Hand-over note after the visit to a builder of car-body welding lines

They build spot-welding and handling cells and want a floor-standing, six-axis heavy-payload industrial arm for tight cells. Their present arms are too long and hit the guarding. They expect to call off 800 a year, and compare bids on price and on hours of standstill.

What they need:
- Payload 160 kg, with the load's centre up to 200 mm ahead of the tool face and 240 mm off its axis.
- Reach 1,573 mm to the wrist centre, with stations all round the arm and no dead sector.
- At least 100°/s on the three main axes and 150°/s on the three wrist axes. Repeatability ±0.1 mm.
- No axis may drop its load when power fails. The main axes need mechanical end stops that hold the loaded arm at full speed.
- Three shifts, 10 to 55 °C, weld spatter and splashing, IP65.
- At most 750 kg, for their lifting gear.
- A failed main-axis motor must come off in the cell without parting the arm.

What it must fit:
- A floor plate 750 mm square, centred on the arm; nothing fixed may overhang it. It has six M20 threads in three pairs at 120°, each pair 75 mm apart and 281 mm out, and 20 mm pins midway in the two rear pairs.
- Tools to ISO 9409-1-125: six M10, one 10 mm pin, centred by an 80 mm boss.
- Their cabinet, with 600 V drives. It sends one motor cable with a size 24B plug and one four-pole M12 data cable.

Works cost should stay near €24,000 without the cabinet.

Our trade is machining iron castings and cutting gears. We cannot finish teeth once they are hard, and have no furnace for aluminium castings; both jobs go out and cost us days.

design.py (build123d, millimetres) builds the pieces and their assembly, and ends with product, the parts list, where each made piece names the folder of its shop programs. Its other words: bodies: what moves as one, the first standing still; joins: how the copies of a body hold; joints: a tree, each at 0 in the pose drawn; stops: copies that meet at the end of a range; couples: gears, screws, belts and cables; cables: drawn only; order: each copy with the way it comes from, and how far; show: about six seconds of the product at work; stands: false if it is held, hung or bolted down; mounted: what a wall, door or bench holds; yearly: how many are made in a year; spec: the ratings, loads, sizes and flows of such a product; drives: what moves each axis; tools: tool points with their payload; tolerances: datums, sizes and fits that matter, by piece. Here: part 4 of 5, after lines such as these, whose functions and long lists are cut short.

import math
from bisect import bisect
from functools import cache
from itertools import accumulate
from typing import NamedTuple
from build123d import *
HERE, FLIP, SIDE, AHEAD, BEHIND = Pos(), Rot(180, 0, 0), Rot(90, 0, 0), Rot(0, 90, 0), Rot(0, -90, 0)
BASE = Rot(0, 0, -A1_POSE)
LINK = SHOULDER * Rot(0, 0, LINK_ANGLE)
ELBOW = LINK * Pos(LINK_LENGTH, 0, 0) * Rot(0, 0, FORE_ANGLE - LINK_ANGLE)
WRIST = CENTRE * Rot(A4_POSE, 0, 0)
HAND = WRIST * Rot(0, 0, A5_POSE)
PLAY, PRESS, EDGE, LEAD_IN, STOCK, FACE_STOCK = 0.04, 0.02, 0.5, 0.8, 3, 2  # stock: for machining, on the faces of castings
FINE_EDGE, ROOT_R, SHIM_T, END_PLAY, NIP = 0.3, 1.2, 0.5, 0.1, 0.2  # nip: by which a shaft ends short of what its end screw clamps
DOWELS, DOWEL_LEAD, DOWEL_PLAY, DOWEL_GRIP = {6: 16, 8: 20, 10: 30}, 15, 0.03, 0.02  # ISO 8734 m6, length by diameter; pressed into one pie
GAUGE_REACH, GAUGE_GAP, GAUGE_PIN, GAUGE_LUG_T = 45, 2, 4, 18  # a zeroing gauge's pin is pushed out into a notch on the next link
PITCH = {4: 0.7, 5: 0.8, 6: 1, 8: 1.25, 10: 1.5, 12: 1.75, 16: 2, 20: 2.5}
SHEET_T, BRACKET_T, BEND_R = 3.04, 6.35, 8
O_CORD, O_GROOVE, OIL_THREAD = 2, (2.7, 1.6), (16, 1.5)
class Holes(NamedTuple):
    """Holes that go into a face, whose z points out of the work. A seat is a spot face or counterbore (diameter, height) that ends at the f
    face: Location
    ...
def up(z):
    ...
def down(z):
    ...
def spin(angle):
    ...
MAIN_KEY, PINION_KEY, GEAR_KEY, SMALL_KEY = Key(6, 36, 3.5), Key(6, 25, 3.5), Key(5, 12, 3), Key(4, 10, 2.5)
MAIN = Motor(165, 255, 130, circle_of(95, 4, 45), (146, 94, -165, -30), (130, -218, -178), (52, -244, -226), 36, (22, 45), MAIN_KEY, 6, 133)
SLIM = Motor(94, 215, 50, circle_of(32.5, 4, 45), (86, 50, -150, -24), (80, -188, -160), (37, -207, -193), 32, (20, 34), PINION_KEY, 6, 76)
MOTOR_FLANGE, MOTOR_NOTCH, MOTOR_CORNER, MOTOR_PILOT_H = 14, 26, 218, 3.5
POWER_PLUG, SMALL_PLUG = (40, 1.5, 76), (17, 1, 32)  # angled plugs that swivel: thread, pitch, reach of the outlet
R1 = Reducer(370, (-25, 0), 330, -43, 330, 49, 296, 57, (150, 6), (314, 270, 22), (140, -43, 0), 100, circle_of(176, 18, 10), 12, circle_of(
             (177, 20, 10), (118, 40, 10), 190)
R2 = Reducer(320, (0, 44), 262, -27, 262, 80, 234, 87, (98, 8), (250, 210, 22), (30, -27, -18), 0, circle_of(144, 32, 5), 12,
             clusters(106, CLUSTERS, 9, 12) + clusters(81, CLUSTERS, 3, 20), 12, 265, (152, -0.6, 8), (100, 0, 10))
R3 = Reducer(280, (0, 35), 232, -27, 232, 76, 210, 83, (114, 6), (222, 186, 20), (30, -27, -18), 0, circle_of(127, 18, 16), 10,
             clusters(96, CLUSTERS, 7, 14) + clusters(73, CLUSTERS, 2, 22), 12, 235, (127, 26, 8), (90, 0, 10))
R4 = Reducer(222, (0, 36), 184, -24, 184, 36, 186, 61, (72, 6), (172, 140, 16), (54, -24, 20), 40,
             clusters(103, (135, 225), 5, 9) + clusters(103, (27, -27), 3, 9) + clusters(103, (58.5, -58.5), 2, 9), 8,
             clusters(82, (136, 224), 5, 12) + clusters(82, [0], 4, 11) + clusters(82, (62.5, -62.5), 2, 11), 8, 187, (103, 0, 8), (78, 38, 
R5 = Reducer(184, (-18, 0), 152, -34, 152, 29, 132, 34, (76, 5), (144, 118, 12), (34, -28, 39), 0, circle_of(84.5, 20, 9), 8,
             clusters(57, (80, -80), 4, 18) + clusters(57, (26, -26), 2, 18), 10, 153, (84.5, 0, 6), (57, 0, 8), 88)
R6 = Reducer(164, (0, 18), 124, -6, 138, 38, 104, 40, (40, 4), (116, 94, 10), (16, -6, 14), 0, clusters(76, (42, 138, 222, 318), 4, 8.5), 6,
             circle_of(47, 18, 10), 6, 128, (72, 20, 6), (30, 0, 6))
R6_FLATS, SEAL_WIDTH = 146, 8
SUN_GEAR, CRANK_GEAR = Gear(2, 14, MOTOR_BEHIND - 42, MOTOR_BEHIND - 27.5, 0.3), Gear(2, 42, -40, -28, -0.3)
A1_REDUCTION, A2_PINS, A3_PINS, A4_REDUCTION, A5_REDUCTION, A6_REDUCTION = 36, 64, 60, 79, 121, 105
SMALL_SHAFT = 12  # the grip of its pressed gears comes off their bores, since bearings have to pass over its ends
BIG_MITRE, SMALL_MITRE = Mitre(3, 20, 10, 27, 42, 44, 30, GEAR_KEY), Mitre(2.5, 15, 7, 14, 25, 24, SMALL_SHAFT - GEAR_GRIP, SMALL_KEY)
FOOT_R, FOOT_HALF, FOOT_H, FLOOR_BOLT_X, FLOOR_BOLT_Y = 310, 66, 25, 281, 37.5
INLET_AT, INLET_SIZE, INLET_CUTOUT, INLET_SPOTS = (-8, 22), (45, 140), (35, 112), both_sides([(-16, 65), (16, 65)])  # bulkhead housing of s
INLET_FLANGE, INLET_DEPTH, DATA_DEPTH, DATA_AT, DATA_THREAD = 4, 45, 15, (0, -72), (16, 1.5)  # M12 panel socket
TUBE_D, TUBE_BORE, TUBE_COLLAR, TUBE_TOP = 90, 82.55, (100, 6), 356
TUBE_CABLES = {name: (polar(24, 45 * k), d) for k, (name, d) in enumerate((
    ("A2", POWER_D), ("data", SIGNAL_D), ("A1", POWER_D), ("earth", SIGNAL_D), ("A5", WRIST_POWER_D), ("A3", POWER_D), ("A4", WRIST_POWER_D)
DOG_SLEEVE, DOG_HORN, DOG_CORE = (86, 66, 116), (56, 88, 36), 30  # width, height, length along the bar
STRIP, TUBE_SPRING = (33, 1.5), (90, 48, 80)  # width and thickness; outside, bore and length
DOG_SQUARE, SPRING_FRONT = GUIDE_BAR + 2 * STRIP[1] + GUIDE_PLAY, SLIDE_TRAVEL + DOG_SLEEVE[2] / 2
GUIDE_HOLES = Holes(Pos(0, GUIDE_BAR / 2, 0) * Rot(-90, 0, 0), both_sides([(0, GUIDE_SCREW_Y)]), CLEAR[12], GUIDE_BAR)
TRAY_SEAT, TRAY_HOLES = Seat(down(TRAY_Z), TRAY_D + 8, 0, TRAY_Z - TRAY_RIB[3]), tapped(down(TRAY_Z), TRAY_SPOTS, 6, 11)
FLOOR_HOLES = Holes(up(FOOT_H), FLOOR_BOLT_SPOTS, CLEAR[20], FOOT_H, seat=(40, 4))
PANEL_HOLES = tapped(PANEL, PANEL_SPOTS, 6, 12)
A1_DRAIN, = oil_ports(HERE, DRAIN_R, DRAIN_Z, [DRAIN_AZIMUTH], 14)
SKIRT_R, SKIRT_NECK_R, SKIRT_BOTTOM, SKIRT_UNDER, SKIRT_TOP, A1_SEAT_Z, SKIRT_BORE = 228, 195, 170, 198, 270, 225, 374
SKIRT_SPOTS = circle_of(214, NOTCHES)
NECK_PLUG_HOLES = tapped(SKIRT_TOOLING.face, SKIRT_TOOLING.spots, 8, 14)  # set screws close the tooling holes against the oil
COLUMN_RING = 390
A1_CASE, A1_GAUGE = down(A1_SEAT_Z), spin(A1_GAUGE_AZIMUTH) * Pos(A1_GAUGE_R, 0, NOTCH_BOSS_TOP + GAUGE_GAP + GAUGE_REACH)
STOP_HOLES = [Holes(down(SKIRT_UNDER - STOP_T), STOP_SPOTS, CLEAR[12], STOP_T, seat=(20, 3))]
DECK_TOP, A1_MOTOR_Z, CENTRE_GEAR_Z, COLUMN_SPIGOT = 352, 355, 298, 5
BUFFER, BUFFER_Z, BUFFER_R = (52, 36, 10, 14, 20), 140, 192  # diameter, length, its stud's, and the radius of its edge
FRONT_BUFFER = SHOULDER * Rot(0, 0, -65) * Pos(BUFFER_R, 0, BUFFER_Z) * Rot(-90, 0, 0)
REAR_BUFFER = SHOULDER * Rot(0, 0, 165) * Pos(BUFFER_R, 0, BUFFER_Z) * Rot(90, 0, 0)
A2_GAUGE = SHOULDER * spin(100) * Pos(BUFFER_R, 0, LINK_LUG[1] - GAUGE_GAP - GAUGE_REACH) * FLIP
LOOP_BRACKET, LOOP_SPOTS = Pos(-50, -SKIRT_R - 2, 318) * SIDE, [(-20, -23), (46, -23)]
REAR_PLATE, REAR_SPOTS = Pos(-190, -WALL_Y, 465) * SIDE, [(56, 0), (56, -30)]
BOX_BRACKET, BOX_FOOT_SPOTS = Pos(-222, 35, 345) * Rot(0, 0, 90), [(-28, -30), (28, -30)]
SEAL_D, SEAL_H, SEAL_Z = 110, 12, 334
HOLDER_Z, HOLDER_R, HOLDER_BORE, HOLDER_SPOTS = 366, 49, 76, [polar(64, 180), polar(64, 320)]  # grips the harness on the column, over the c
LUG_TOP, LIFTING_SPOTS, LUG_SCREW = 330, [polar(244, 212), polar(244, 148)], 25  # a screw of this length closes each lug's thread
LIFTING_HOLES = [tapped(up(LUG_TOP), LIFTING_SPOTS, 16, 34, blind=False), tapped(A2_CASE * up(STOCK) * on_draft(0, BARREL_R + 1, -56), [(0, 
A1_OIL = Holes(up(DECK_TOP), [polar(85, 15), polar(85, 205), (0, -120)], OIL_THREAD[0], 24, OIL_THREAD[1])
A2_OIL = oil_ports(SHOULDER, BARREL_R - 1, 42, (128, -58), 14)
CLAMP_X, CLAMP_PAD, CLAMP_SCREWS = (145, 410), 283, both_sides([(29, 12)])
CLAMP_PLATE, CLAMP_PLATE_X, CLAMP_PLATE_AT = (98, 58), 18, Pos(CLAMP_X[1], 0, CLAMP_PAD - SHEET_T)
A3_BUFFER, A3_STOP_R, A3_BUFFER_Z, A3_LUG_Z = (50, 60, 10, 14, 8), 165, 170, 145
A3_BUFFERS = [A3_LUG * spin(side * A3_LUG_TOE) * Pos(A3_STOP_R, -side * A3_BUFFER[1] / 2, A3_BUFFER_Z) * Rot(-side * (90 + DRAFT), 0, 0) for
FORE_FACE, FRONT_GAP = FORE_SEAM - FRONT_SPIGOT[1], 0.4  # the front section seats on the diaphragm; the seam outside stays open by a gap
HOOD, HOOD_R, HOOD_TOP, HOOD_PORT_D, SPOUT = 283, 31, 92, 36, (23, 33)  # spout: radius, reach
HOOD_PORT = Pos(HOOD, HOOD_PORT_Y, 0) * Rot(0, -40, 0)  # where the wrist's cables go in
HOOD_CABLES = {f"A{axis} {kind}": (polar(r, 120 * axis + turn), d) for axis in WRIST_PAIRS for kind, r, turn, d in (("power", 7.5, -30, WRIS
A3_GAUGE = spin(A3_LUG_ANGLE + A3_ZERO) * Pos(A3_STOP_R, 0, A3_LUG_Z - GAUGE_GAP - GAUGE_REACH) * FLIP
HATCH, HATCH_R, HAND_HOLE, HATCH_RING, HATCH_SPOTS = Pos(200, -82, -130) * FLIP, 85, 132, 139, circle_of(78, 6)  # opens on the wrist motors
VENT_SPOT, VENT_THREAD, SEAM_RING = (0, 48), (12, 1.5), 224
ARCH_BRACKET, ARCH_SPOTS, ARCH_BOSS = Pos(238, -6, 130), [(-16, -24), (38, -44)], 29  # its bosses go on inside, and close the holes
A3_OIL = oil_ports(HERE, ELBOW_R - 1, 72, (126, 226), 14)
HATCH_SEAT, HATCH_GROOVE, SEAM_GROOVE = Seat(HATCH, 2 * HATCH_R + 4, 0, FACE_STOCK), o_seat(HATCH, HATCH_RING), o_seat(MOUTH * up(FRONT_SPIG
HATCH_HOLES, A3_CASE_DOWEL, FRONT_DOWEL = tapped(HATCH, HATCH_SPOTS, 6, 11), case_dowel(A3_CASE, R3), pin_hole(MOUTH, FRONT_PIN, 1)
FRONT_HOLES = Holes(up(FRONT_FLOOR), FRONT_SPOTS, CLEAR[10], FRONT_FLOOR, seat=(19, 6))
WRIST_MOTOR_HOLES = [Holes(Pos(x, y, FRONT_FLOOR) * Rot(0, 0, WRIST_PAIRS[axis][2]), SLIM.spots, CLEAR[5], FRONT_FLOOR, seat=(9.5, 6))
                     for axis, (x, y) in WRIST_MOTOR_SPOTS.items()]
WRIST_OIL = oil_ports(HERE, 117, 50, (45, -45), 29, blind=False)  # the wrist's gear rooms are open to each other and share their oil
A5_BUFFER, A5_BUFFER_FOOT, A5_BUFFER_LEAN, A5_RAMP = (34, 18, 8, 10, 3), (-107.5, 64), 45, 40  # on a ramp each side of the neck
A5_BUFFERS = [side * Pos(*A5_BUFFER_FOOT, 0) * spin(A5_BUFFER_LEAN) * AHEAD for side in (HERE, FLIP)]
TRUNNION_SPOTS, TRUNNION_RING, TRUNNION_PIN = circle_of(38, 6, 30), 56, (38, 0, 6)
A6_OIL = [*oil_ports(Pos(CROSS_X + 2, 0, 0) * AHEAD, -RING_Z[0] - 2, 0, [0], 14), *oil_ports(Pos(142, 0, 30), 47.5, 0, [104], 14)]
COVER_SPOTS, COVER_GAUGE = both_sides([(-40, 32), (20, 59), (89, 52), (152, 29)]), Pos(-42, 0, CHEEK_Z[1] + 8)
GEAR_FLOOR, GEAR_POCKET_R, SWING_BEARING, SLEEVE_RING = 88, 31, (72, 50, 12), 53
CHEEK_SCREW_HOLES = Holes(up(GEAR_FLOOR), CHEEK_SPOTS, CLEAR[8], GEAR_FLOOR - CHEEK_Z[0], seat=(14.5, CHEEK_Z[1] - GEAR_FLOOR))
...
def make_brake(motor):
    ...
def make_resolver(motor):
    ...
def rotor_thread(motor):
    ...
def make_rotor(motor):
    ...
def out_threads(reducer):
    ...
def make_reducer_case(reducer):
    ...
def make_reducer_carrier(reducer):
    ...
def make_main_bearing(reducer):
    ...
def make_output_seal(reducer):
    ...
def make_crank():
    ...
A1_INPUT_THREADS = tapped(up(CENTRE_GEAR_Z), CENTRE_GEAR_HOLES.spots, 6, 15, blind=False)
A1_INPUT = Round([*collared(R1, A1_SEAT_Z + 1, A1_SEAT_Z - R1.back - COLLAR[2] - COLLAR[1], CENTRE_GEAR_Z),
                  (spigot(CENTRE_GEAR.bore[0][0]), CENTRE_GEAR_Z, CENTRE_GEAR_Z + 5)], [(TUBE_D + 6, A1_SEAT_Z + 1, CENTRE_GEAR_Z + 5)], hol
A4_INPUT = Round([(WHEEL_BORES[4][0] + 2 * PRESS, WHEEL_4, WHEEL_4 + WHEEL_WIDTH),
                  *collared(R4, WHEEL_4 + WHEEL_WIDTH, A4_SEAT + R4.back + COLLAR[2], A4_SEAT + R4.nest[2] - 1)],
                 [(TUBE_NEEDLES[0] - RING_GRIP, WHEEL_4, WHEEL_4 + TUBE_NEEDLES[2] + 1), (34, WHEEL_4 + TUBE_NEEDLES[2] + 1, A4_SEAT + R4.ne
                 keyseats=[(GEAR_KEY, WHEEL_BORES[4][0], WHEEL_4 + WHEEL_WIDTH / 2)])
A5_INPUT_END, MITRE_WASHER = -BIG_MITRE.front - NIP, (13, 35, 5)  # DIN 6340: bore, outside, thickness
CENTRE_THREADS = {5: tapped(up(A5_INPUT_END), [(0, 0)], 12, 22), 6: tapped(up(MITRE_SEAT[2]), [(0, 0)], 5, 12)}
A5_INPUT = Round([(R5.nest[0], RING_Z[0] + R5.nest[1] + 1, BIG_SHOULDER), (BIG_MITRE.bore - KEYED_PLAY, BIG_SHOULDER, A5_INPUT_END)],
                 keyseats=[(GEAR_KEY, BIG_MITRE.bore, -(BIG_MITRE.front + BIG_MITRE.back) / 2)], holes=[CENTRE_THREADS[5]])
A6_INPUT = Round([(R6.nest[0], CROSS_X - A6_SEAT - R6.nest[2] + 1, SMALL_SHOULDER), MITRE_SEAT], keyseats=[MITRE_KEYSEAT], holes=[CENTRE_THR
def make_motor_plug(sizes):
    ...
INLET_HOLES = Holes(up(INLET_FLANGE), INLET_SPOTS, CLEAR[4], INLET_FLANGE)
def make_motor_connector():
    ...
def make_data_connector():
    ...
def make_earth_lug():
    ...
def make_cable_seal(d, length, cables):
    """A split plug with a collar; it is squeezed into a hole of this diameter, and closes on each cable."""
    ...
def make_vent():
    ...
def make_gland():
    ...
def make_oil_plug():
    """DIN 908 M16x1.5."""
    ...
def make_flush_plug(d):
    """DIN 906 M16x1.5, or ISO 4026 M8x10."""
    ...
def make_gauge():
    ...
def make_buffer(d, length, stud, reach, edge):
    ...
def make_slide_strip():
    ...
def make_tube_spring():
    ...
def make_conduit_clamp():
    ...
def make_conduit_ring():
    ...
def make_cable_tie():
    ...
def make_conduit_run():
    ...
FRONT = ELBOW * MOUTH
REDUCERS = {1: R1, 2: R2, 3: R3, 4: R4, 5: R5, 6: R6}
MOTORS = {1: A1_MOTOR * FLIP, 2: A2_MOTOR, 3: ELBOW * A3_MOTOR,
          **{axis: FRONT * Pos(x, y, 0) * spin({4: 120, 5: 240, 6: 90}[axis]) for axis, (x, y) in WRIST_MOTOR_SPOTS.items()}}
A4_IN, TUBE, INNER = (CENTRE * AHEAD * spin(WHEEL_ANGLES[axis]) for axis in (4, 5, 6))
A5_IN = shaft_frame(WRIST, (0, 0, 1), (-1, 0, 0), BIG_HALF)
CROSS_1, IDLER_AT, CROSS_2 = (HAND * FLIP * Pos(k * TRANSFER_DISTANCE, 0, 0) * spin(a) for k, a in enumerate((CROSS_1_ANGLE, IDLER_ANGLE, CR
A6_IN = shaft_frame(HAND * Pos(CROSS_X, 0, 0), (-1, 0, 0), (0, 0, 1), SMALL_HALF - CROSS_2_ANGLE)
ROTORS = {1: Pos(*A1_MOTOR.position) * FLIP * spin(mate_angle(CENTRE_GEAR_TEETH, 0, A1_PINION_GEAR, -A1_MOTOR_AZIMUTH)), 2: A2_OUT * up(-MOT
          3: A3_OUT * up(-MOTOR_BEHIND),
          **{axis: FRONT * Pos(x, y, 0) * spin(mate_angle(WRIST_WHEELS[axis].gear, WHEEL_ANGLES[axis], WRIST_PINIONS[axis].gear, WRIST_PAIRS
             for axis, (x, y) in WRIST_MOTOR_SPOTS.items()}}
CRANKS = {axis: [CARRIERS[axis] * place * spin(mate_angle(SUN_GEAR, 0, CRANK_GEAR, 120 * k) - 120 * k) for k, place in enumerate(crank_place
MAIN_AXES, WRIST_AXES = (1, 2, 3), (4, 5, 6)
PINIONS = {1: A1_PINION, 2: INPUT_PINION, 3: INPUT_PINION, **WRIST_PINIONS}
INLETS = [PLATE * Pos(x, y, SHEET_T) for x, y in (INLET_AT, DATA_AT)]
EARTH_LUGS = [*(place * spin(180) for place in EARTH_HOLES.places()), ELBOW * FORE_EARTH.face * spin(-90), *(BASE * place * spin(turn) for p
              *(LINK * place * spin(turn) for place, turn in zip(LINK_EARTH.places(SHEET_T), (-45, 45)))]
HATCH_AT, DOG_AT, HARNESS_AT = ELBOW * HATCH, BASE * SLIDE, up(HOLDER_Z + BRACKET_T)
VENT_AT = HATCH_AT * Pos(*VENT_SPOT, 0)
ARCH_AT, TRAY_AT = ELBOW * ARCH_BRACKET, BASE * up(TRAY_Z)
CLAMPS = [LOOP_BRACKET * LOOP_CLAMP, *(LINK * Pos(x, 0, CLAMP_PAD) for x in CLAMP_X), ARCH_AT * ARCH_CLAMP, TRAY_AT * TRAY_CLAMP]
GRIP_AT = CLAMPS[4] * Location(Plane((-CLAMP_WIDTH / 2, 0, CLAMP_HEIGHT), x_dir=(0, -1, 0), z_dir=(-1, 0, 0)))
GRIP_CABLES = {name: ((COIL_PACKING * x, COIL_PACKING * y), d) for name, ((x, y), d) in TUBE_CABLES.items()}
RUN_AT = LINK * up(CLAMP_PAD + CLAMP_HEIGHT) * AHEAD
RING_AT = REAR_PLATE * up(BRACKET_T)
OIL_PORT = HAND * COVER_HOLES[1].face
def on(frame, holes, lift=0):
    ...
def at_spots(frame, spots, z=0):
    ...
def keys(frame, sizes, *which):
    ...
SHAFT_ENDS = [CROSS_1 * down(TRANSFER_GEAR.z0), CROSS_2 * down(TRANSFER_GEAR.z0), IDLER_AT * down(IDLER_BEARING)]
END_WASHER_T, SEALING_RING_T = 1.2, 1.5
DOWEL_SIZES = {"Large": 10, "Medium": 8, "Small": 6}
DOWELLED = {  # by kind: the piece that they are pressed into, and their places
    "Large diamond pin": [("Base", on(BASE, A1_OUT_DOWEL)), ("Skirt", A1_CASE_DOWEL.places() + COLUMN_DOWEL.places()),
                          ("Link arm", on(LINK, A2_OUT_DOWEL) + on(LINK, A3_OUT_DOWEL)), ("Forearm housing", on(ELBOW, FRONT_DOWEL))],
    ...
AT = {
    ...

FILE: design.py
    "Large shim": [frame * up(BIG_SHOULDER) for frame in (TUBE, A5_IN)], "Small shim": [frame * up(SMALL_SHOULDER) for frame in (CROSS_1, CROSS_2, A6_IN)],
    **{name: [place for axis in axes for place in keys(ROTORS[axis], PINIONS[axis])] for name, axes in (("Main key", MAIN_AXES), ("Pinion key", WRIST_AXES))},
    "Gear key": keys(A4_IN, A4_INPUT) + keys(TUBE, TUBE_SHAFT, 1) + keys(A5_IN, A5_INPUT),
    "Small key": keys(INNER, INNER_SHAFT, 0, 1) + keys(CROSS_1, CROSS_SHAFT, 1) + keys(CROSS_2, CROSS_SHAFT, 1) + keys(A6_IN, A6_INPUT) + keys(TUBE, TUBE_SHAFT),
    "Transfer key": keys(CROSS_1, CROSS_SHAFT) + keys(CROSS_2, CROSS_SHAFT),
    **{name: [place * up(-DOWELS[DOWEL_SIZES[name.split()[0]]] / 2) for _, places in rows for place in places] for name, rows in DOWELLED.items()},
    "Main pinion screw": [ROTORS[axis] * up(PINION_GRIP - MAIN.socket[1]) for axis in MAIN_AXES],
    "Wrist pinion screw": [ROTORS[axis] * up(PINION_GRIP - SLIM.socket[1]) for axis in WRIST_AXES],
    "Main motor screw": [place for axis in MAIN_AXES for place in at_spots(MOTORS[axis] * FLIP, MAIN.spots, MOTOR_FLANGE)],
    "Wrist motor screw": [place for holes in WRIST_MOTOR_HOLES for place in on(FRONT, holes)], "Front seal": on(FRONT, FRONT_HOLES),
    "Front screw": on(FRONT, FRONT_HOLES, FRONT_SEAL[2]),
    "Floor washer": on(BASE, FLOOR_HOLES), "Floor bolt": on(BASE, FLOOR_HOLES, FLOOR_WASHER[2]), "Plate screw": on(BASE, PANEL_HOLES, SHEET_T),
    "Motor connector": INLETS[:1], "Data connector": INLETS[1:], "Connector screw": on(INLETS[0], INLET_HOLES),
    "Connector nut": at_spots(INLETS[0] * FLIP, INLET_SPOTS, SHEET_T), "Socket nut": [INLETS[1] * down(-SHEET_T)],
    "Earth lug": EARTH_LUGS, "Earth screw": [place * up(LUG_T) for place in EARTH_LUGS], "Harness seal": [HARNESS_AT], "Hood grommet": [ELBOW * HOOD_PORT * up(SPOUT[1])],
    "Harness holder": [up(HOLDER_Z)], "Clamp plate": [LINK * CLAMP_PLATE_AT], "Stop guide": [DOG_AT], "Stop dog": [DOG_AT], "Guide screw": on(DOG_AT, GUIDE_HOLES),
    "Slide strip": [DOG_AT * spin(90 * k) * Pos(DOG_SQUARE / 2, 0, 0) for k in range(4)], "Tube spring": [DOG_AT * side * up(SPRING_FRONT) for side in (HERE, FLIP)],
    "Cable tray": [TRAY_AT * up(-SHEET_T)], "Tray screw": on(BASE, TRAY_HOLES, SHEET_T), "Harness grip": [GRIP_AT],
    "Elbow buffer": [LINK * place for place in A3_BUFFERS], "Wrist buffer": [WRIST * place for place in A5_BUFFERS],
    "Hatch": [HATCH_AT], "Hatch O-ring": [HATCH_AT * o_place(-1)], "Hatch screw": on(ELBOW, HATCH_HOLES, SHEET_T), "Vent": [VENT_AT * up(SHEET_T)], "Vent nut": [VENT_AT * FLIP],
    "Seam O-ring": [ELBOW * SEAM_GROOVE.face * up(FRONT_GAP) * o_place(-1)],
    "Neck plug": NECK_PLUG_HOLES.places(-1), "Skirt screw": at_spots(down(SKIRT_UNDER), SKIRT_SPOTS[2:-1]), "Stop screw": on(HERE, STOP_HOLES[0]),
    "Centre gear screw": on(up(CENTRE_GEAR_Z), CENTRE_GEAR_HOLES),
    "Trunnion screw": on(WRIST * FLIP, TRUNNION_HOLES), "Cheek seal": on(HAND, CHEEK_SCREW_HOLES), "Cheek screw": on(HAND, CHEEK_SCREW_HOLES, CHEEK_SEAL[2]),
    "Cover screw": on(HAND, COVER_SCREW_HOLES),
    "End washer": SHAFT_ENDS, "Shaft end screw": [place * up(END_WASHER_T) for place in SHAFT_ENDS],
    "Mitre washer": [A5_IN * up(-BIG_MITRE.front)], "Mitre screw": [A5_IN * up(MITRE_WASHER[2] - BIG_MITRE.front)],
    "Sealing ring": [OIL_PORT], "Oil plug": [OIL_PORT * up(SEALING_RING_T)],
    "Pipe plug": A1_OIL.places() + [frame * port.face * up(-1) for frame, ports in ((HERE, A2_OIL), (ELBOW, A3_OIL), (FRONT, WRIST_OIL), (BASE, [A1_DRAIN]), (HAND, A6_OIL))
                                    for port in ports],
    "Lug screw": LIFTING_HOLES[0].places(), "Zeroing gauge": [A1_GAUGE, A2_GAUGE, ELBOW * A3_GAUGE, HAND * COVER_GAUGE], "Buffer": [FRONT_BUFFER, REAR_BUFFER],
    "Conduit clamp": CLAMPS, "Conduit ring": [RING_AT], "Conduit run": [RUN_AT], "Cable tie": [RUN_AT * up(z) for z in TIES],
    "Clamp screw": [place for clamp in CLAMPS for place in at_spots(clamp, CLAMP_SCREWS, CLAMP_FOOT[2])],
    "Clamp nut": [place for k, t in ((0, BRACKET_T), (3, BRACKET_T), (4, SHEET_T)) for place in at_spots(CLAMPS[k] * FLIP, CLAMP_SCREWS, t)],
    "Ring screw": at_spots(RING_AT, RING_SPOTS, RING_T), "Ring nut": at_spots(REAR_PLATE * FLIP, RING_SPOTS),
    "Bracket screw": at_spots(LOOP_BRACKET, LOOP_SPOTS, BRACKET_T) + at_spots(BOX_BRACKET, BOX_FOOT_SPOTS, BRACKET_T),
    "Holder screw": at_spots(REAR_PLATE, REAR_SPOTS, BRACKET_T) + at_spots(ARCH_AT, ARCH_SPOTS, BRACKET_T) + at_spots(HARNESS_AT, HOLDER_SPOTS),
    "Box screw": at_spots(BOX * FLIP, BOX_SPOTS, BRACKET_T), "Lid screw": at_spots(BOX, LID_SPOTS, LID_Z + SHEET_T), "Cable gland": at_spots(BOX * FLIP, GLAND_SPOTS),
    "Board spacer": at_spots(BOX, BOARD_SPOTS, BOARD_BOSS), "Board screw": at_spots(BOX, BOARD_SPOTS, BOARD_Z + BOARD_T),
}
SCREWS = {
    "A1 case screw": (12, 45), "A2 case screw": (12, 65), "A3 case screw": (10, 55), "A4 case screw": (8, 55), "A5 case screw": (8, 30), "A6 case screw": (6, 25),
    "A1 carrier screw": (16, 55), "A2 carrier screw": (12, 45), "A3 carrier screw": (12, 55), "A4 carrier screw": (8, 30), "A5 carrier screw": (10, 35),
    "A6 carrier screw": (6, 20),
    "Main pinion screw": (6, 70), "Wrist pinion screw": (6, 70), "Main motor screw": (10, 30), "Wrist motor screw": (5, 35), "Front screw": (10, 45),
    "Plate screw": (6, 12), "Tray screw": (6, 12),
    "Connector screw": (4, 12), "Earth screw": (6, 12), "Guide screw": (12, 55), "Hatch screw": (6, 12), "Skirt screw": (12, 90), "Stop screw": (12, 110),
    "Centre gear screw": (6, 35), "Trunnion screw": (6, 16), "Cheek screw": (8, 30), "Cover screw": (6, 16), "Mitre screw": (12, 20),
    "Clamp screw": (8, 20), "Ring screw": (6, 20), "Bracket screw": (10, 20), "Holder screw": (8, 20), "Box screw": (6, 16), "Lid screw": (5, 16), "Board screw": (4, 30),
}


def placed(name, piece=None):
    piece = piece or make_screw(*SCREWS[name])
    return [place * piece for place in AT[name]]


if __name__ == "__main__":
    assembly = Compound(children=[
        *placed("Base", make_base()),  # Base
        *placed("Connector plate", make_connector_plate()),  # Connector plate
        *placed("Cable tube", make_cable_tube()),  # Cable tube
        *placed("Skirt", make_skirt()),  # Skirt
        *placed("Stop bracket", make_stop_bracket()),  # Stop bracket
        *placed("Column", make_column()),  # Column
        *placed("Link arm", make_link_arm()),  # Link arm
        *placed("Forearm housing", make_forearm_housing()),  # Forearm housing
        *placed("Forearm front", make_forearm_front()),  # Forearm front
        *placed("Wrist body", make_wrist_body()),  # Wrist body
        *placed("Swing housing", make_swing_housing()),  # Swing housing
        *placed("Gear cheek", make_gear_cheek()),  # Gear cheek
        *placed("Oval cover", make_oval_cover()),  # Oval cover
        *placed("Tool flange", make_tool_flange()),  # Tool flange
        *placed("A1 pinion", make_a1_pinion()),  # A1 pinion
        *placed("Centre gear", make_centre_gear()),  # Centre gear
        *placed("Input pinion", make_input_pinion()),  # Input pinion
        *placed("A4 pinion", make_wrist_pinion(4)),  # A4 pinion
        *placed("A5 pinion", make_wrist_pinion(5)),  # A5 pinion
        *placed("A6 pinion", make_wrist_pinion(6)),  # A6 pinion
        *placed("A4 wheel", make_wrist_wheel(4)),  # A4 wheel
        *placed("A5 wheel", make_wrist_wheel(5)),  # A5 wheel
        *placed("A6 wheel", make_wrist_wheel(6)),  # A6 wheel
        *placed("Tube shaft", make_tube_shaft()),  # Tube shaft
        *placed("Inner shaft", make_inner_shaft()),  # Inner shaft
        *placed("Cross shaft", make_cross_shaft()),  # Cross shaft
        *placed("Large mitre gear", make_mitre_gear(BIG_MITRE)),  # Large mitre gear
        *placed("Small mitre gear", make_mitre_gear(SMALL_MITRE)),  # Small mitre gear
        *placed("Transfer gear", make_transfer_gear()),  # Transfer gear
        *placed("Idler gear", make_idler_gear()),  # Idler gear
        *placed("Idler pin", make_idler_pin()),  # Idler pin
        *placed("Trunnion", make_trunnion()),  # Trunnion
        *placed("Bearing sleeve", make_bearing_sleeve()),  # Bearing sleeve
        *placed("Converter box", make_converter_box()),  # Converter box
        *placed("Lid gasket", make_lid_gasket()),  # Lid gasket
        *placed("Box lid", make_box_lid()),  # Box lid
        *placed("Converter board", make_converter_board()),  # Converter board
        *placed("Box bracket", make_angle(BOX_ANGLE)),  # Box bracket
        *placed("Loop bracket", make_angle(LOOP)),  # Loop bracket
        *placed("Arch bracket", make_angle(ARCH)),  # Arch bracket
        *placed("Rear plate", make_rear_plate()),  # Rear plate
        *placed("Neck spacer", make_neck_spacer()),  # Neck spacer
        *placed("Gear spacer", make_gear_spacer()),  # Gear spacer
        *placed("Cross spacer", make_cross_spacer()),  # Cross spacer
        *placed("Stop guide", make_stop_guide()),  # Stop guide
        *placed("Stop dog", make_stop_dog()),  # Stop dog
        *placed("Harness holder", make_harness_holder()),  # Harness holder
        *placed("Clamp plate", make_clamp_plate()),  # Clamp plate
        *placed("Hatch", make_hatch()),  # Hatch
        *placed("Cable tray", make_cable_tray()),  # Cable tray
        *placed("Main motor housing", make_motor_housing(MAIN)),  # Main motor housing
        *placed("Main motor stator", make_stator(MAIN)),  # Main motor stator
        *placed("Main motor rotor", make_rotor(MAIN)),  # Main motor rotor
        *placed("Main motor brake", make_brake(MAIN)),  # Main motor brake
        *placed("Main motor resolver", make_resolver(MAIN)),  # Main motor resolver
        *placed("Wrist motor housing", make_motor_housing(SLIM)),  # Wrist motor housing
        *placed("Wrist motor stator", make_stator(SLIM)),  # Wrist motor stator
        *placed("Wrist motor rotor", make_rotor(SLIM)),  # Wrist motor rotor
        *placed("Wrist motor brake", make_brake(SLIM)),  # Wrist motor brake
        *placed("Wrist motor resolver", make_resolver(SLIM)),  # Wrist motor resolver
        *placed("Main motor O-ring", make_o_ring(MAIN.o_ring)),  # Main motor O-ring
        *placed("Wrist motor O-ring", make_o_ring(SLIM.o_ring)),  # Wrist motor O-ring
        *placed("Power plug", make_motor_plug(POWER_PLUG)),  # Power plug
        *placed("Wrist power plug", make_motor_plug(SMALL_PLUG)),  # Wrist power plug
        *placed("Resolver plug", make_motor_plug(SMALL_PLUG)),  # Resolver plug
        *placed("A1 reducer case", make_reducer_case(R1)),  # A1 reducer case
        *placed("A1 reducer carrier", make_reducer_carrier(R1)),  # A1 reducer carrier
        *placed("A1 main bearing", make_main_bearing(R1)),  # A1 main bearing
        *placed("A1 output seal", make_output_seal(R1)),  # A1 output seal
        *placed("A1 O-ring", make_o_ring(R1.o_ring)),  # A1 O-ring
        *placed("A1 case screw"),  # A1 case screw
        *placed("A2 reducer case", make_reducer_case(R2)),  # A2 reducer case
        *placed("A2 reducer carrier", make_reducer_carrier(R2)),  # A2 reducer carrier
        *placed("A2 main bearing", make_main_bearing(R2)),  # A2 main bearing
        *placed("A2 output seal", make_output_seal(R2)),  # A2 output seal
        *placed("A2 O-ring", make_o_ring(R2.o_ring)),  # A2 O-ring
        *placed("A2 case screw"),  # A2 case screw
        *placed("A3 reducer case", make_reducer_case(R3)),  # A3 reducer case
        *placed("A3 reducer carrier", make_reducer_carrier(R3)),  # A3 reducer carrier
        *placed("A3 main bearing", make_main_bearing(R3)),  # A3 main bearing
        *placed("A3 output seal", make_output_seal(R3)),  # A3 output seal
        *placed("A3 O-ring", make_o_ring(R3.o_ring)),  # A3 O-ring
        *placed("A3 case screw"),  # A3 case screw
        *placed("A4 reducer case", make_reducer_case(R4)),  # A4 reducer case
        *placed("A4 reducer carrier", make_reducer_carrier(R4)),  # A4 reducer carrier
        *placed("A4 main bearing", make_main_bearing(R4)),  # A4 main bearing
        *placed("A4 output seal", make_output_seal(R4)),  # A4 output seal
        *placed("A4 O-ring", make_o_ring(R4.o_ring)),  # A4 O-ring
        *placed("A4 case screw"),  # A4 case screw
        *placed("A5 reducer case", make_reducer_case(R5)),  # A5 reducer case
        *placed("A5 reducer carrier", make_reducer_carrier(R5)),  # A5 reducer carrier
        *placed("A5 main bearing", make_main_bearing(R5)),  # A5 main bearing
        *placed("A5 output seal", make_output_seal(R5)),  # A5 output seal
        *placed("A5 O-ring", make_o_ring(R5.o_ring)),  # A5 O-ring
        *placed("A5 case screw"),  # A5 case screw
        *placed("A6 reducer case", make_reducer_case(R6)),  # A6 reducer case
        *placed("A6 reducer carrier", make_reducer_carrier(R6)),  # A6 reducer carrier
        *placed("A6 main bearing", make_main_bearing(R6)),  # A6 main bearing
        *placed("A6 output seal", make_output_seal(R6)),  # A6 output seal
        *placed("A6 O-ring", make_o_ring(R6.o_ring)),  # A6 O-ring
        *placed("A6 case screw"),  # A6 case screw
        *placed("A1 carrier O-ring", make_o_ring(R1.out_ring)),  # A1 carrier O-ring
        *placed("A4 carrier O-ring", make_o_ring(R4.out_ring)),  # A4 carrier O-ring
        *placed("A5 carrier O-ring", make_o_ring(R5.out_ring)),  # A5 carrier O-ring
        *placed("Column O-ring", make_o_ring(COLUMN_RING)),  # Column O-ring
        *placed("Trunnion O-ring", make_o_ring(TRUNNION_RING)),  # Trunnion O-ring
        *placed("Sleeve O-ring", make_o_ring(SLEEVE_RING)),  # Sleeve O-ring
        *placed("A1 reducer input", round_piece(A1_INPUT)),  # A1 reducer input
        *placed("A2 reducer crank", make_crank()),  # A2 reducer crank
        *placed("A3 reducer crank", make_crank()),  # A3 reducer crank
        *placed("A4 reducer input", round_piece(A4_INPUT)),  # A4 reducer input
        *placed("A5 reducer input", round_piece(A5_INPUT)),  # A5 reducer input
        *placed("A6 reducer input", round_piece(A6_INPUT)),  # A6 reducer input
        *placed("A1 carrier screw"),  # A1 carrier screw
        *placed("A2 carrier screw"),  # A2 carrier screw
        *placed("A3 carrier screw"),  # A3 carrier screw
        *placed("A4 carrier screw"),  # A4 carrier screw
        *placed("A5 carrier screw"),  # A5 carrier screw
        *placed("A6 carrier screw"),  # A6 carrier screw
        *placed("Neck bearing inner ring", make_inner_ring(NECK_BEARING)),  # Neck bearing inner ring
        *placed("Neck bearing outer ring", make_outer_ring(NECK_BEARING)),  # Neck bearing outer ring
        *placed("Cross bearing inner ring", make_inner_ring(CROSS_BEARING)),  # Cross bearing inner ring
        *placed("Cross bearing outer ring", make_outer_ring(CROSS_BEARING)),  # Cross bearing outer ring

        *placed("Swing bearing inner ring", make_inner_ring(SWING_BEARING)),  # Swing bearing inner ring
        *placed("Swing bearing outer ring", make_outer_ring(SWING_BEARING)),  # Swing bearing outer ring
        *placed("Needle bearing", make_needle_bearing(NEEDLES)),  # Needle bearing
        *placed("Tube needle bearing", make_needle_bearing(TUBE_NEEDLES)),  # Tube needle bearing
        *placed("Thrust bearing", make_needle_bearing(THRUST_NEEDLES)),  # Thrust bearing
        *placed("Thrust washer", make_ring(NEEDLES[1] + 0.1, 24, 0, WASHER_T - 0.2, 0.1)),  # Thrust washer
        *placed("Tube seal", make_shaft_seal(TUBE_D - 5 * PLAY, SEAL_D, SEAL_H)),  # Tube seal
        *placed("Swing seal", make_shaft_seal(SWING_BEARING[1], SWING_BEARING[0], SEAL_WIDTH)),  # Swing seal
        *placed("Large shim", make_washer(BIG_MITRE.bore + 0.1, 42, SHIM_T)),  # Large shim
        *placed("Small shim", make_washer(SMALL_SHAFT + 0.1, 18, SHIM_T)),  # Small shim
        *placed("Small dowel", make_dowel(6)),  # Small dowel
        *placed("Large diamond pin", make_diamond_pin(10)),  # Large diamond pin
        *placed("Medium diamond pin", make_diamond_pin(8)),  # Medium diamond pin
        *placed("Small diamond pin", make_diamond_pin(6)),  # Small diamond pin
        *placed("Main key", make_key(MAIN_KEY)),  # Main key
        *placed("Pinion key", make_key(PINION_KEY)),  # Pinion key
        *placed("Gear key", make_key(GEAR_KEY)),  # Gear key
        *placed("Small key", make_key(SMALL_KEY)),  # Small key
        *placed("Transfer key", make_key(TRANSFER_KEY)),  # Transfer key
        *placed("Main pinion screw"),  # Main pinion screw
        *placed("Wrist pinion screw"),  # Wrist pinion screw
        *placed("Main motor screw"),  # Main motor screw
        *placed("Wrist motor screw"),  # Wrist motor screw
        *placed("Front seal", make_washer(*FRONT_SEAL)),  # Front seal
        *placed("Front screw"),  # Front screw
        *placed("Floor washer", make_washer(*FLOOR_WASHER)),  # Floor washer
        *placed("Floor bolt", make_floor_bolt()),  # Floor bolt
        *placed("Plate screw"),  # Plate screw
        *placed("Motor connector", make_motor_connector()),  # Motor connector
        *placed("Data connector", make_data_connector()),  # Data connector
        *placed("Connector screw"),  # Connector screw
        *placed("Connector nut", make_nut(4, 7, 3.2)),  # Connector nut
        *placed("Socket nut", make_nut(DATA_THREAD[0], 19, 3)),  # Socket nut
        *placed("Earth lug", make_earth_lug()),  # Earth lug
        *placed("Earth screw"),  # Earth screw
        *placed("Harness seal", make_cable_seal(HOLDER_BORE, 14, TUBE_CABLES)),  # Harness seal
        *placed("Harness grip", make_cable_seal(CONDUIT_D, CLAMP_WIDTH, GRIP_CABLES)),  # Harness grip
        *placed("Tray screw"),  # Tray screw
        *placed("Hood grommet", make_cable_seal(HOOD_PORT_D, 12, HOOD_CABLES)),  # Hood grommet
        *placed("Neck plug", make_flush_plug(NECK_PLUG_HOLES.d)),  # Neck plug
        *placed("Skirt screw"),  # Skirt screw
        *placed("Stop screw"),  # Stop screw
        *placed("Centre gear screw"),  # Centre gear screw
        *placed("Trunnion screw"),  # Trunnion screw
        *placed("Cheek seal", make_washer(*CHEEK_SEAL)),  # Cheek seal
        *placed("Cheek screw"),  # Cheek screw
        *placed("Cover screw"),  # Cover screw
        *placed("End washer", make_ring(5.3, 15, 0, END_WASHER_T, 0.1)),  # End washer
        *placed("Shaft end screw", make_button_screw(5, 8)),  # Shaft end screw
        *placed("Mitre washer", make_washer(*MITRE_WASHER)),  # Mitre washer
        *placed("Mitre screw"),  # Mitre screw
        *placed("Lug screw", make_button_screw(16, LUG_SCREW)),  # Lug screw
        *placed("Sealing ring", make_ring(16.2, 20, 0, SEALING_RING_T, 0.1)),  # Sealing ring
        *placed("Oil plug", make_oil_plug()),  # Oil plug
        *placed("Pipe plug", make_flush_plug(OIL_THREAD[0])),  # Pipe plug
        *placed("Zeroing gauge", make_gauge()),  # Zeroing gauge
        *placed("Buffer", make_buffer(*BUFFER)),  # Buffer
        *placed("Tube spring", make_tube_spring()),  # Tube spring
        *placed("Slide strip", make_slide_strip()),  # Slide strip
        *placed("Elbow buffer", make_buffer(*A3_BUFFER)),  # Elbow buffer
        *placed("Wrist buffer", make_buffer(*A5_BUFFER)),  # Wrist buffer
        *placed("Guide screw"),  # Guide screw
        *placed("Hatch O-ring", make_o_ring(HATCH_RING)),  # Hatch O-ring
        *placed("Hatch screw"),  # Hatch screw
        *placed("Vent", make_vent()),  # Vent
        *placed("Vent nut", make_nut(VENT_THREAD[0], 15, 3)),  # Vent nut
        *placed("Seam O-ring", make_o_ring(SEAM_RING)),  # Seam O-ring
        *placed("Conduit clamp", make_conduit_clamp()),  # Conduit clamp
        *placed("Conduit ring", make_conduit_ring()),  # Conduit ring
        *placed("Conduit run", make_conduit_run()),  # Conduit run
        *placed("Cable tie", make_cable_tie()),  # Cable tie
        *placed("Clamp screw"),  # Clamp screw
        *placed("Clamp nut", make_nut(8, 13, 6.8)),  # Clamp nut
        *placed("Ring screw"),  # Ring screw
        *placed("Ring nut", make_nut(6, 10, 5.2)),  # Ring nut
        *placed("Bracket screw"),  # Bracket screw
        *placed("Holder screw"),  # Holder screw
        *placed("Box screw"),  # Box screw
        *placed("Lid screw"),  # Lid screw
        *placed("Cable gland", make_gland()),  # Cable gland
        *placed("Board spacer", make_ring(4.3, 8, 0, SPACER_LENGTH, 0.1)),  # Board spacer
        *placed("Board screw"),  # Board screw
    ])


# ---- The product
ORANGE, BLACK, DARK, STEEL, AMBER = "#f58a17 paint", "#141517 paint", "#2b2c30 paint", "bright steel", "#c8621c plastic"
IRON, CAST_ALLOY, SHEET = "ductile iron", "aluminium A356", "mild steel S235"
GEAR_STEEL, SHAFT_STEEL, RACE_STEEL, PLAIN_STEEL = "case-hardening steel 16MnCr5", "alloy steel 42CrMo4", "bearing steel 100Cr6", "steel C45"


def each(name, *numbers):
    return [f"{name}-{k}" for k in numbers or range(1, len(AT[name]) + 1)]


def every(*names):
    return [copy for name in names for copy in each(name)]


def point(place, x=0, y=0, z=0):
    return [round(v, 3) for v in (place * Pos(x, y, z)).position]


def way(place, x=0, y=0, z=1):
    return [round(b - a, 6) for a, b in zip(place.position, (place * Pos(x, y, z)).position)]


def made(material, finish, *names):
    return {name: {"folder": name.lower().replace(" ", "_"), "material": material, "finish": finish} for name in names}


def inner_threads(*sets):
    return [{"male": False, "d": holes.d, "pitch": holes.pitch, "from": point(place), "to": point(place, z=-holes.depth - 1)} for holes in sets
            for place in holes.places()]


def stud(d, pitch, length):
    return [{"male": True, "d": d, "pitch": pitch, "from": [0, 0, 0], "to": [0, 0, -length]}]


def bought(name, material, finish, grams=None, threads=None):
    return {"bought": name, "material": material, "finish": finish, **({"grams": grams} if grams else {}), **({"threads": threads} if threads else {})}


def o_ring(bore):
    return {"bought": f"ORING {bore}x{O_CORD}"}


def motor_parts(size, motor, name, grams):
    threads = {"housing": inner_threads(*motor_threads(motor)), "rotor": inner_threads(rotor_thread(motor))}
    looks = {"housing": ("aluminium", DARK), "stator": ("steel", "copper"), "rotor": ("steel", STEEL), "brake": ("steel", "blackened steel"),
             "resolver": ("steel", "brass")}
    return {f"{size} motor {part}": bought(name, *looks[part], g, threads.get(part)) for part, g in zip(looks, grams)}


def reducer_parts(axis, rating, case, carrier, bearing, drive):
    """Masses in kg, as the catalogue's for a reducer of this size, shared among its parts."""
    reducer, name = REDUCERS[axis], f"cycloidal reducer {REDUCERS[axis].flange_d} mm, {rating}, with angular-contact main bearings"
    input_threads = {1: A1_INPUT_THREADS, **CENTRE_THREADS}
    return {f"A{axis} reducer case": bought(name, "steel", ORANGE, case * 1000),
            f"A{axis} reducer carrier": bought(name, "steel", ORANGE, carrier * 1000, inner_threads(out_threads(reducer))),
            f"A{axis} main bearing": bought(name, "steel", STEEL, bearing * 1000), f"A{axis} output seal": bought(name, "rubber FKM", "black rubber"),
            f"A{axis} reducer {'crank' if axis in CRANKS else 'input'}": bought(name, "steel", STEEL, drive * 1000,
                    inner_threads(input_threads[axis]) if axis in input_threads else None),
            f"A{axis} O-ring": o_ring(reducer.o_ring), **({f"A{axis} carrier O-ring": o_ring(reducer.out_ring)} if reducer.out_ring else {})}


BRIGHT_SCREWS = ("Bracket screw", "Holder screw", "Clamp screw", "Plate screw", "Tray screw", "Lid screw", "Connector screw", "Earth screw")
PAINTED_SCREWS = ("Skirt screw", "Stop screw", "Cover screw", "Hatch screw", *(f"A{axis} case screw" for axis in range(2, 7)), *(f"A{axis} carrier screw" for axis in range(2, 6)))
A2_RATIO, A3_RATIO = (1 + pins * CRANK_GEAR.count / SUN_GEAR.count for pins in (A2_PINS, A3_PINS))
PIECES = {
    **made(IRON, BLACK, "Base"), **made(IRON, ORANGE, "Skirt", "Stop bracket", "Column", "Link arm", "Wrist body", "Swing housing"),
    **made(CAST_ALLOY, ORANGE, "Forearm housing", "Forearm front", "Gear cheek", "Oval cover"), **made(CAST_ALLOY, BLACK, "Converter box"),
    **made(GEAR_STEEL, STEEL, "A1 pinion", "Input pinion", "A4 pinion", "A5 pinion", "A6 pinion", "Centre gear", "A4 wheel", "A5 wheel", "A6 wheel", "Transfer gear",
           "Idler gear", "Large mitre gear", "Small mitre gear"),
    **made(RACE_STEEL, STEEL, "Tube shaft", "Inner shaft"), **made(SHAFT_STEEL, STEEL, "Cross shaft"), **made(SHAFT_STEEL, "#7d848c steel", "Tool flange"),
    **made(PLAIN_STEEL, STEEL, "Trunnion", "Bearing sleeve", "Idler pin", "Cable tube", "Neck spacer", "Gear spacer", "Cross spacer"),
    **made(SHEET, BLACK, "Connector plate", "Box bracket", "Arch bracket", "Rear plate", "Box lid"), **made(SHEET, "#4a4c48 paint", "Loop bracket"),
    **made("foam", "black rubber", "Lid gasket"), **made("FR4", "green", "Converter board"),
    **made(IRON, BLACK, "Stop dog"), **made(SHAFT_STEEL, "zinc steel", "Stop guide"), **made(SHEET, BLACK, "Harness holder", "Clamp plate"), **made(SHEET, ORANGE, "Hatch"),
    **made(SHEET, BLACK, "Cable tray"),
    **motor_parts("Main", MAIN, "AC servomotor 600 V, 30 N m, 80 N m peak, 4000 rpm, with 24 V spring brake 40 N m, resolver and thermistor",
                  (4500, 9500, 6500, 3200, 300)),
    **motor_parts("Wrist", SLIM, "AC servomotor 600 V, 7 N m, 18 N m peak, 6000 rpm, with 24 V spring brake 12 N m, resolver and thermistor",
                  (1100, 3200, 1900, 800, 100)),
    **reducer_parts(1, f"hollow, ratio {A1_REDUCTION}, 3100 N m", 17, 39, 3.2, 4.5), **reducer_parts(2, f"ratio {A2_RATIO:.0f}, 4900 N m", 16, 31, 2.3, 1),
    **reducer_parts(3, f"ratio {A3_RATIO:.0f}, 3100 N m", 10, 23, 1.6, 1),
    **reducer_parts(4, f"hollow, ratio {A4_REDUCTION}, 1000 N m", 5.5, 10.5, 0.9, 0.7), **reducer_parts(5, f"ratio {A5_REDUCTION}, 1000 N m", 3.2, 5.2, 0.5, 0.7),
    **reducer_parts(6, f"ratio {A6_REDUCTION}, 500 N m", 2.1, 2.8, 0.3, 0.1),
    "Main motor O-ring": o_ring(MAIN.o_ring), "Wrist motor O-ring": o_ring(SLIM.o_ring), "Column O-ring": o_ring(COLUMN_RING), "Trunnion O-ring": o_ring(TRUNNION_RING),
    "Sleeve O-ring": o_ring(SLEEVE_RING), "Hatch O-ring": o_ring(HATCH_RING), "Seam O-ring": o_ring(SEAM_RING),
    "Front seal": bought("bonded seal M10, 10.7 x 18 x 1.5, nitrile, 400 bar", "zinc steel", "zinc steel"),
    "Cheek seal": bought("bonded seal M8, 8.7 x 14 x 1, nitrile, 400 bar", "zinc steel", "zinc steel"),
    "Power plug": bought("keyed angled motor plug M40, 8 pins, 630 V 70 A, IP67", "brass", "nickel", 420, stud(*POWER_PLUG[:2], 9)),
    "Wrist power plug": bought("keyed angled motor plug M17, 7 pins, 630 V 20 A, IP67", "brass", "nickel", 60, stud(*SMALL_PLUG[:2], 9)),
    "Resolver plug": bought("keyed angled signal plug M17, 8 pins, 60 V, IP67", "brass", "nickel", 55, stud(*SMALL_PLUG[:2], 9)),
    "Motor connector": bought("heavy-duty bulkhead connector size 24B with gasket and closed rear hood, IP65, keyed, 690 V, 9 pins of 70 A, 9 of 25 A, 12 of 10 A and earth",
                              "aluminium", "grey paint", 750),
    "Data connector": bought("panel socket M12, A-coded, 4 poles, 250 V 4 A, IP67", "brass", "nickel", 21, stud(*DATA_THREAD, DATA_DEPTH)),
    "Socket nut": bought("lock nut M16x1.5, 19 across flats", "brass", "nickel", 3, inner_threads(Holes(up(3), [(0, 0)], DATA_THREAD[0], 2, DATA_THREAD[1]))),
    "Earth lug": bought("bare ring terminal 6 mm2, M6", "copper, tinned", "tin"),
    "Harness seal": bought(f"split cable seal for a {HOLDER_BORE} hole, which grips 8 cables", "rubber NBR", "black rubber"),
    "Harness grip": bought(f"split cable grommet for a {CONDUIT_D} clamp, which grips 8 cables", "rubber NBR", "black rubber"),
    "Hood grommet": bought(f"split cable seal for a {HOOD_PORT_D} hole, IP66, which grips 6 cables", "rubber NBR", "black rubber"),
    "Vent": bought("pressure-equalising membrane vent M12x1.5 with sealing ring, IP68", "PA6", "black plastic", 3, stud(*VENT_THREAD, 10)),
    "Vent nut": bought("lock nut M12x1.5, 15 across flats", "brass", "nickel", 2, inner_threads(Holes(up(3), [(0, 0)], VENT_THREAD[0], 2, VENT_THREAD[1]))),
    **{f"Neck bearing {part} ring": bought("deep-groove ball bearing 6207, 35 x 72 x 17", "steel", STEEL, grams) for part, grams in (("inner", 90), ("outer", 200))},
    **{f"Swing bearing {part} ring": bought("deep-groove ball bearing 6910, 50 x 72 x 12", "steel", STEEL, grams)
       for part, grams in (("inner", 45), ("outer", 90))},
    **{f"Cross bearing {part} ring": {"bought": "BEARING 6001"} for part in ("inner", "outer")},
    "Needle bearing": bought("drawn cup needle bearing HK1412, 14 x 20 x 12", "steel", STEEL, 11),
    "Tube needle bearing": bought("drawn cup needle bearing HK3012, 30 x 37 x 12", "steel", STEEL, 23),
    "Thrust bearing": bought("needle roller thrust bearing NTB1629 with two AS1629 washers, 16 x 29 x 4", "steel", STEEL, 12),
    "Thrust washer": bought("sintered bronze thrust washer 14 x 24 x 1.8", "sintered bronze", "bronze"),
    "Tube seal": bought("rotary shaft seal 90 x 110 x 12, type A, FKM", "rubber FKM", "black rubber", 70),
    "Swing seal": bought("rotary shaft seal 50 x 72 x 8, type A, FKM", "rubber FKM", "black rubber", 30),
    "Large shim": bought("shim ring 30 x 42 x 0.5, steel, DIN 988", "steel", STEEL), "Small shim": bought("shim ring 12 x 18 x 0.5, steel, DIN 988", "steel", STEEL),
    "Small dowel": bought(f"hardened dowel pin 6 m6 x {DOWELS[6]}, steel, ISO 8734", "hardened steel, 60 HRC", STEEL, 3.55),
    **{f"{size} diamond pin": bought(f"diamond-head dowel pin {d} m6 x {DOWELS[d]}, hardened and ground", "hardened steel, 60 HRC", STEEL) for size, d in DOWEL_SIZES.items()},
    **{name: bought(f"parallel key DIN6885 {key.form} {key.w} x {key.w} x {key.length}, steel C45", "steel C45", STEEL)
       for name, key in (("Main key", MAIN_KEY), ("Pinion key", PINION_KEY), ("Gear key", GEAR_KEY), ("Small key", SMALL_KEY), ("Transfer key", TRANSFER_KEY))},
    **{name: {"bought": f"ISO4762 M{d}x{length}, {'class 12.9, ' * (name == 'Stop screw')}with thread lock",
              "finish": ORANGE if name in PAINTED_SCREWS else "zinc steel" if name in BRIGHT_SCREWS else "blackened steel"} for name, (d, length) in SCREWS.items()},
    "Floor bolt": bought("hexagon head screw M20x60, grade 8.8, drawn down to the floor", "steel", "zinc steel", threads=stud(20, PITCH[20], FOOT_H + FLOOR_WASHER[2])),
    "Floor washer": {"bought": "ISO7089 M20", "finish": "zinc steel"},
    "Shaft end screw": {"bought": "ISO7380 M5x8, with thread lock"}, "End washer": bought("large washer ISO7093 M5, 5.3 x 15 x 1.2", "steel", "zinc steel"),
    "Mitre washer": bought("heavy washer DIN6340 M12, {} x {} x {}, tempered to 350 HV".format(*MITRE_WASHER), "steel", "blackened steel"),
    "Lug screw": bought(f"button head socket screw M16x{LUG_SCREW}, grade 10.9", "steel", ORANGE, 58, stud(16, PITCH[16], LUG_SCREW)),
    "Clamp nut": {"bought": "ISO4032 M8"}, "Ring nut": {"bought": "ISO4032 M6"}, "Connector nut": {"bought": "ISO4032 M4"},
    "Neck plug": {"bought": "ISO4026 M8x10, with thread sealant"}, "Cable gland": {"bought": "GLAND M12"},
    "Board spacer": bought("aluminium round spacer M4 x 20, plain, outside 8", "aluminium", "aluminium"),
    "Sealing ring": bought("copper sealing ring DIN7603 A 16 x 20 x 1.5", "copper", "copper"),
    "Oil plug": bought("screw plug DIN908 M16x1.5, steel, hexagon socket 8", SHEET, "zinc steel", 22, stud(16, 1.5, 12)),
    "Pipe plug": bought("pipe plug DIN906 M16x1.5, steel, hexagon socket 8", SHEET, ORANGE, 12, stud(16, 1.5, 10)),
    "Zeroing gauge": bought(f"zeroing gauge cartridge M12 with sprung pin {GAUGE_PIN} x {GAUGE_REACH} and cap", "brass", "brass", 25, stud(12, PITCH[12], 7)),
    **{name: bought(f"polyurethane stop buffer {d} x {length}{hardness} with M{size} stud", "TPU", finish, grams, stud(size, PITCH[size], reach))
       for name, (d, length, size, reach, _), hardness, finish, grams in (
           ("Buffer", BUFFER, "", "#f2f0e6 plastic", 95), ("Elbow buffer", A3_BUFFER, ", 95 Shore A,", AMBER, 165), ("Wrist buffer", A5_BUFFER, ", 55 Shore D,", AMBER, 32))},
    "Tube spring": bought("polyurethane tube spring {} x {} x {}, 95 Shore A".format(*TUBE_SPRING), "TPU", "black plastic", 440),
    "Slide strip": bought(f"dry slide strip of PTFE on sintered bronze, {STRIP[0]} x {DOG_SLEEVE[2]} x {STRIP[1]}", "sintered bronze", "bronze", 45),
    "Conduit clamp": bought("conduit clamp NW48 with foot", "PA6-GF30", "black plastic", 130),
    "Conduit ring": bought("conduit flange holder NW48", "PA6-GF30", "black plastic", 80),
    "Conduit run": bought("corrugated conduit NW48, polyamide", "PA6", "black plastic", 90),
    "Cable tie": {**bought("cable tie 2.5 x 200", "PA6", "white plastic"), "flexible": True},
}


def motor_case(axis):
    size, k = ("Main", axis) if axis in MAIN_AXES else ("Wrist", axis - 3)
    return [f"{size} motor {part}-{k}" for part in ("housing", "stator", "brake", "resolver")]


def motor_extras(axis):
    size, k = ("Main", axis) if axis in MAIN_AXES else ("Wrist", axis - 3)
    return [f"{size} motor O-ring-{k}", f"{'Power' if axis in MAIN_AXES else 'Wrist power'} plug-{k}", f"Resolver plug-{axis}",
            *each(f"{size} motor screw", *range(4 * k - 3, 4 * k + 1))]


def rotor_set(axis):
    """Rotor, pinion, key and centre screw."""
    if axis in MAIN_AXES:
        return [f"Main motor rotor-{axis}", "A1 pinion-1" if axis == 1 else f"Input pinion-{axis - 1}", f"Main key-{axis}", f"Main pinion screw-{axis}"]
    return [f"Wrist motor rotor-{axis - 3}", f"A{axis} pinion-1", f"Pinion key-{axis - 3}", f"Wrist pinion screw-{axis - 3}"]


def case_side(axis):
    return every(*(f"A{axis} {part}" for part in ("reducer case", "main bearing", "output seal", "O-ring", "case screw")))


def carrier_side(axis):
    return every(f"A{axis} reducer carrier", f"A{axis} carrier screw", *([f"A{axis} carrier O-ring"] if REDUCERS[axis].out_ring else []))


def reducer_unit(axis):
    return every(*(f"A{axis} {part}" for part in ("reducer case", "main bearing", "output seal", "reducer carrier",
            "reducer crank" if axis in CRANKS else "reducer input")))


def dowels_in(*pieces):
    hosts = {name: [host for host, places in rows for _ in places] for name, rows in DOWELLED.items()}
    return [f"{name}-{k}" for name in hosts for k, host in enumerate(hosts[name], 1) if host in pieces]


def earths(*numbers):
    return each("Earth lug", *numbers) + each("Earth screw", *numbers)


def drive_parts(*axes):
    return [copy for axis in axes for copy in motor_case(axis) + motor_extras(axis)]


BOX_PARTS = every("Converter box", "Lid gasket", "Box lid", "Converter board", "Box bracket", "Box screw", "Lid screw", "Cable gland", "Board spacer", "Board screw")
BODIES = {
    "base": every("Base", "Connector plate", "Cable tube", "Floor washer", "Floor bolt", "Plate screw", "Motor connector", "Data connector", "Connector screw",
                  "Connector nut", "Socket nut", "Stop guide", "Guide screw", "Tube spring", "Cable tray", "Tray screw", "Harness grip")
    + carrier_side(1) + dowels_in("Base") + earths(4, 5) + ["Pipe plug-10", "Conduit clamp-5"] + each("Clamp screw", 9, 10) + each("Clamp nut", 5, 6),
    "stop dog": every("Stop dog", "Slide strip"),
    "column": every("Column", "Skirt", "Stop bracket", "Skirt screw", "Stop screw", "Tube seal", "Buffer", "Loop bracket", "Rear plate", "Conduit ring", "Ring screw",
                    "Ring nut", "Bracket screw", "Column O-ring", "Neck plug", "Harness holder", "Harness seal", "Lug screw")
    + dowels_in("Skirt", "Column") + case_side(1) + case_side(2) + drive_parts(1, 2) + BOX_PARTS + each("Pipe plug", 1, 2, 3, 4, 5) + earths(1, 2)
    + each("Zeroing gauge", 1, 2) + ["Conduit clamp-1"] + each("Clamp screw", 1, 2) + each("Clamp nut", 1, 2) + each("Holder screw", 1, 2, 5, 6),
    "link arm": every("Link arm", "Conduit run", "Cable tie", "Clamp plate", "Elbow buffer") + dowels_in("Link arm") + carrier_side(2) + carrier_side(3) + each("Conduit clamp", 2, 3)
    + each("Clamp screw", 3, 4, 5, 6) + earths(6, 7),
    "forearm": every("Forearm housing", "Forearm front", "Front screw", "Front seal", "Arch bracket", "Hood grommet", "Hatch", "Hatch O-ring", "Hatch screw", "Vent", "Vent nut",
                     "Seam O-ring") + dowels_in("Forearm housing", "Forearm front") + case_side(3) + case_side(4) + drive_parts(3, 4, 5, 6) + earths(3)
    + ["Conduit clamp-4", "Zeroing gauge-3"] + each("Pipe plug", 6, 7, 8, 9) + each("Clamp screw", 7, 8) + each("Clamp nut", 3, 4)
    + each("Holder screw", 3, 4),
    "wrist": every("Wrist body", "Trunnion", "Trunnion screw", "Trunnion O-ring", "Neck bearing outer ring", "Neck spacer", "Wrist buffer",
                   "Swing bearing inner ring") + dowels_in("Wrist body") + carrier_side(4) + carrier_side(5) + each("Cross bearing outer ring", 1, 2),
    "hand": every("Swing housing", "Gear cheek", "Oval cover", "Cheek screw", "Cover screw", "Bearing sleeve", "Swing bearing outer ring", "Idler pin", "Cheek seal",
                  "Sleeve O-ring", "Swing seal") + dowels_in("Swing housing", "Gear cheek") + case_side(5) + case_side(6)
    + each("Cross bearing outer ring", 3, 4) + ["Cross bearing inner ring-5", "End washer-3", "Shaft end screw-3", "Oil plug-1", "Sealing ring-1", "Zeroing gauge-4"]
    + each("Pipe plug", 11, 12),
    "flange": every("Tool flange") + dowels_in("Tool flange") + carrier_side(6),
    **{f"A{axis} rotor": rotor_set(axis) for axis in ROTORS},
    "centre gear": every("Centre gear", "A1 reducer input", "Centre gear screw"),
    **{f"A{axis} crank {k}": [f"A{axis} reducer crank-{k}"] for axis in CRANKS for k in (1, 2, 3)},
    "A4 input": every("A4 reducer input", "A4 wheel", "Tube needle bearing") + ["Gear key-1"],
    "tube shaft": every("Tube shaft", "A5 wheel", "Neck bearing inner ring", "Needle bearing") + ["Large mitre gear-1", "Large shim-1", "Small key-6", "Gear key-2"],
    "A5 input": ["A5 reducer input-1", "Large mitre gear-2", "Large shim-2", "Gear key-3", "Mitre washer-1", "Mitre screw-1"],
    "inner shaft": every("Inner shaft", "A6 wheel", "Thrust bearing", "Thrust washer") + ["Small mitre gear-1", "Gear spacer-3", "Small key-1", "Small key-2"],
    **{f"cross shaft {k}": [f"Cross shaft-{k}", f"Small mitre gear-{k + 1}", f"Small shim-{k}", f"Transfer gear-{k}", f"End washer-{k}", f"Shaft end screw-{k}",
                            f"Gear spacer-{k}", f"Cross spacer-{k}", f"Small key-{k + 2}", f"Transfer key-{k}", *each("Cross bearing inner ring", 2 * k - 1, 2 * k)] for k in (1, 2)},
    "idler": ["Idler gear-1", "Cross bearing outer ring-5"],
    "A6 input": ["A6 reducer input-1", "Small mitre gear-4", "Small shim-3", "Small key-5"],
}


def hinge(name, parent, child, frame, span=None, pose=0):
    return {"name": name, "type": "hinge", "on": parent, "moves": child, "at": point(frame), "axis": way(frame),
            **({"range": [span[0] - pose, span[1] - pose]} if span else {})}


def spinner(name, parent, frame):
    return hinge(name, parent, name, frame)
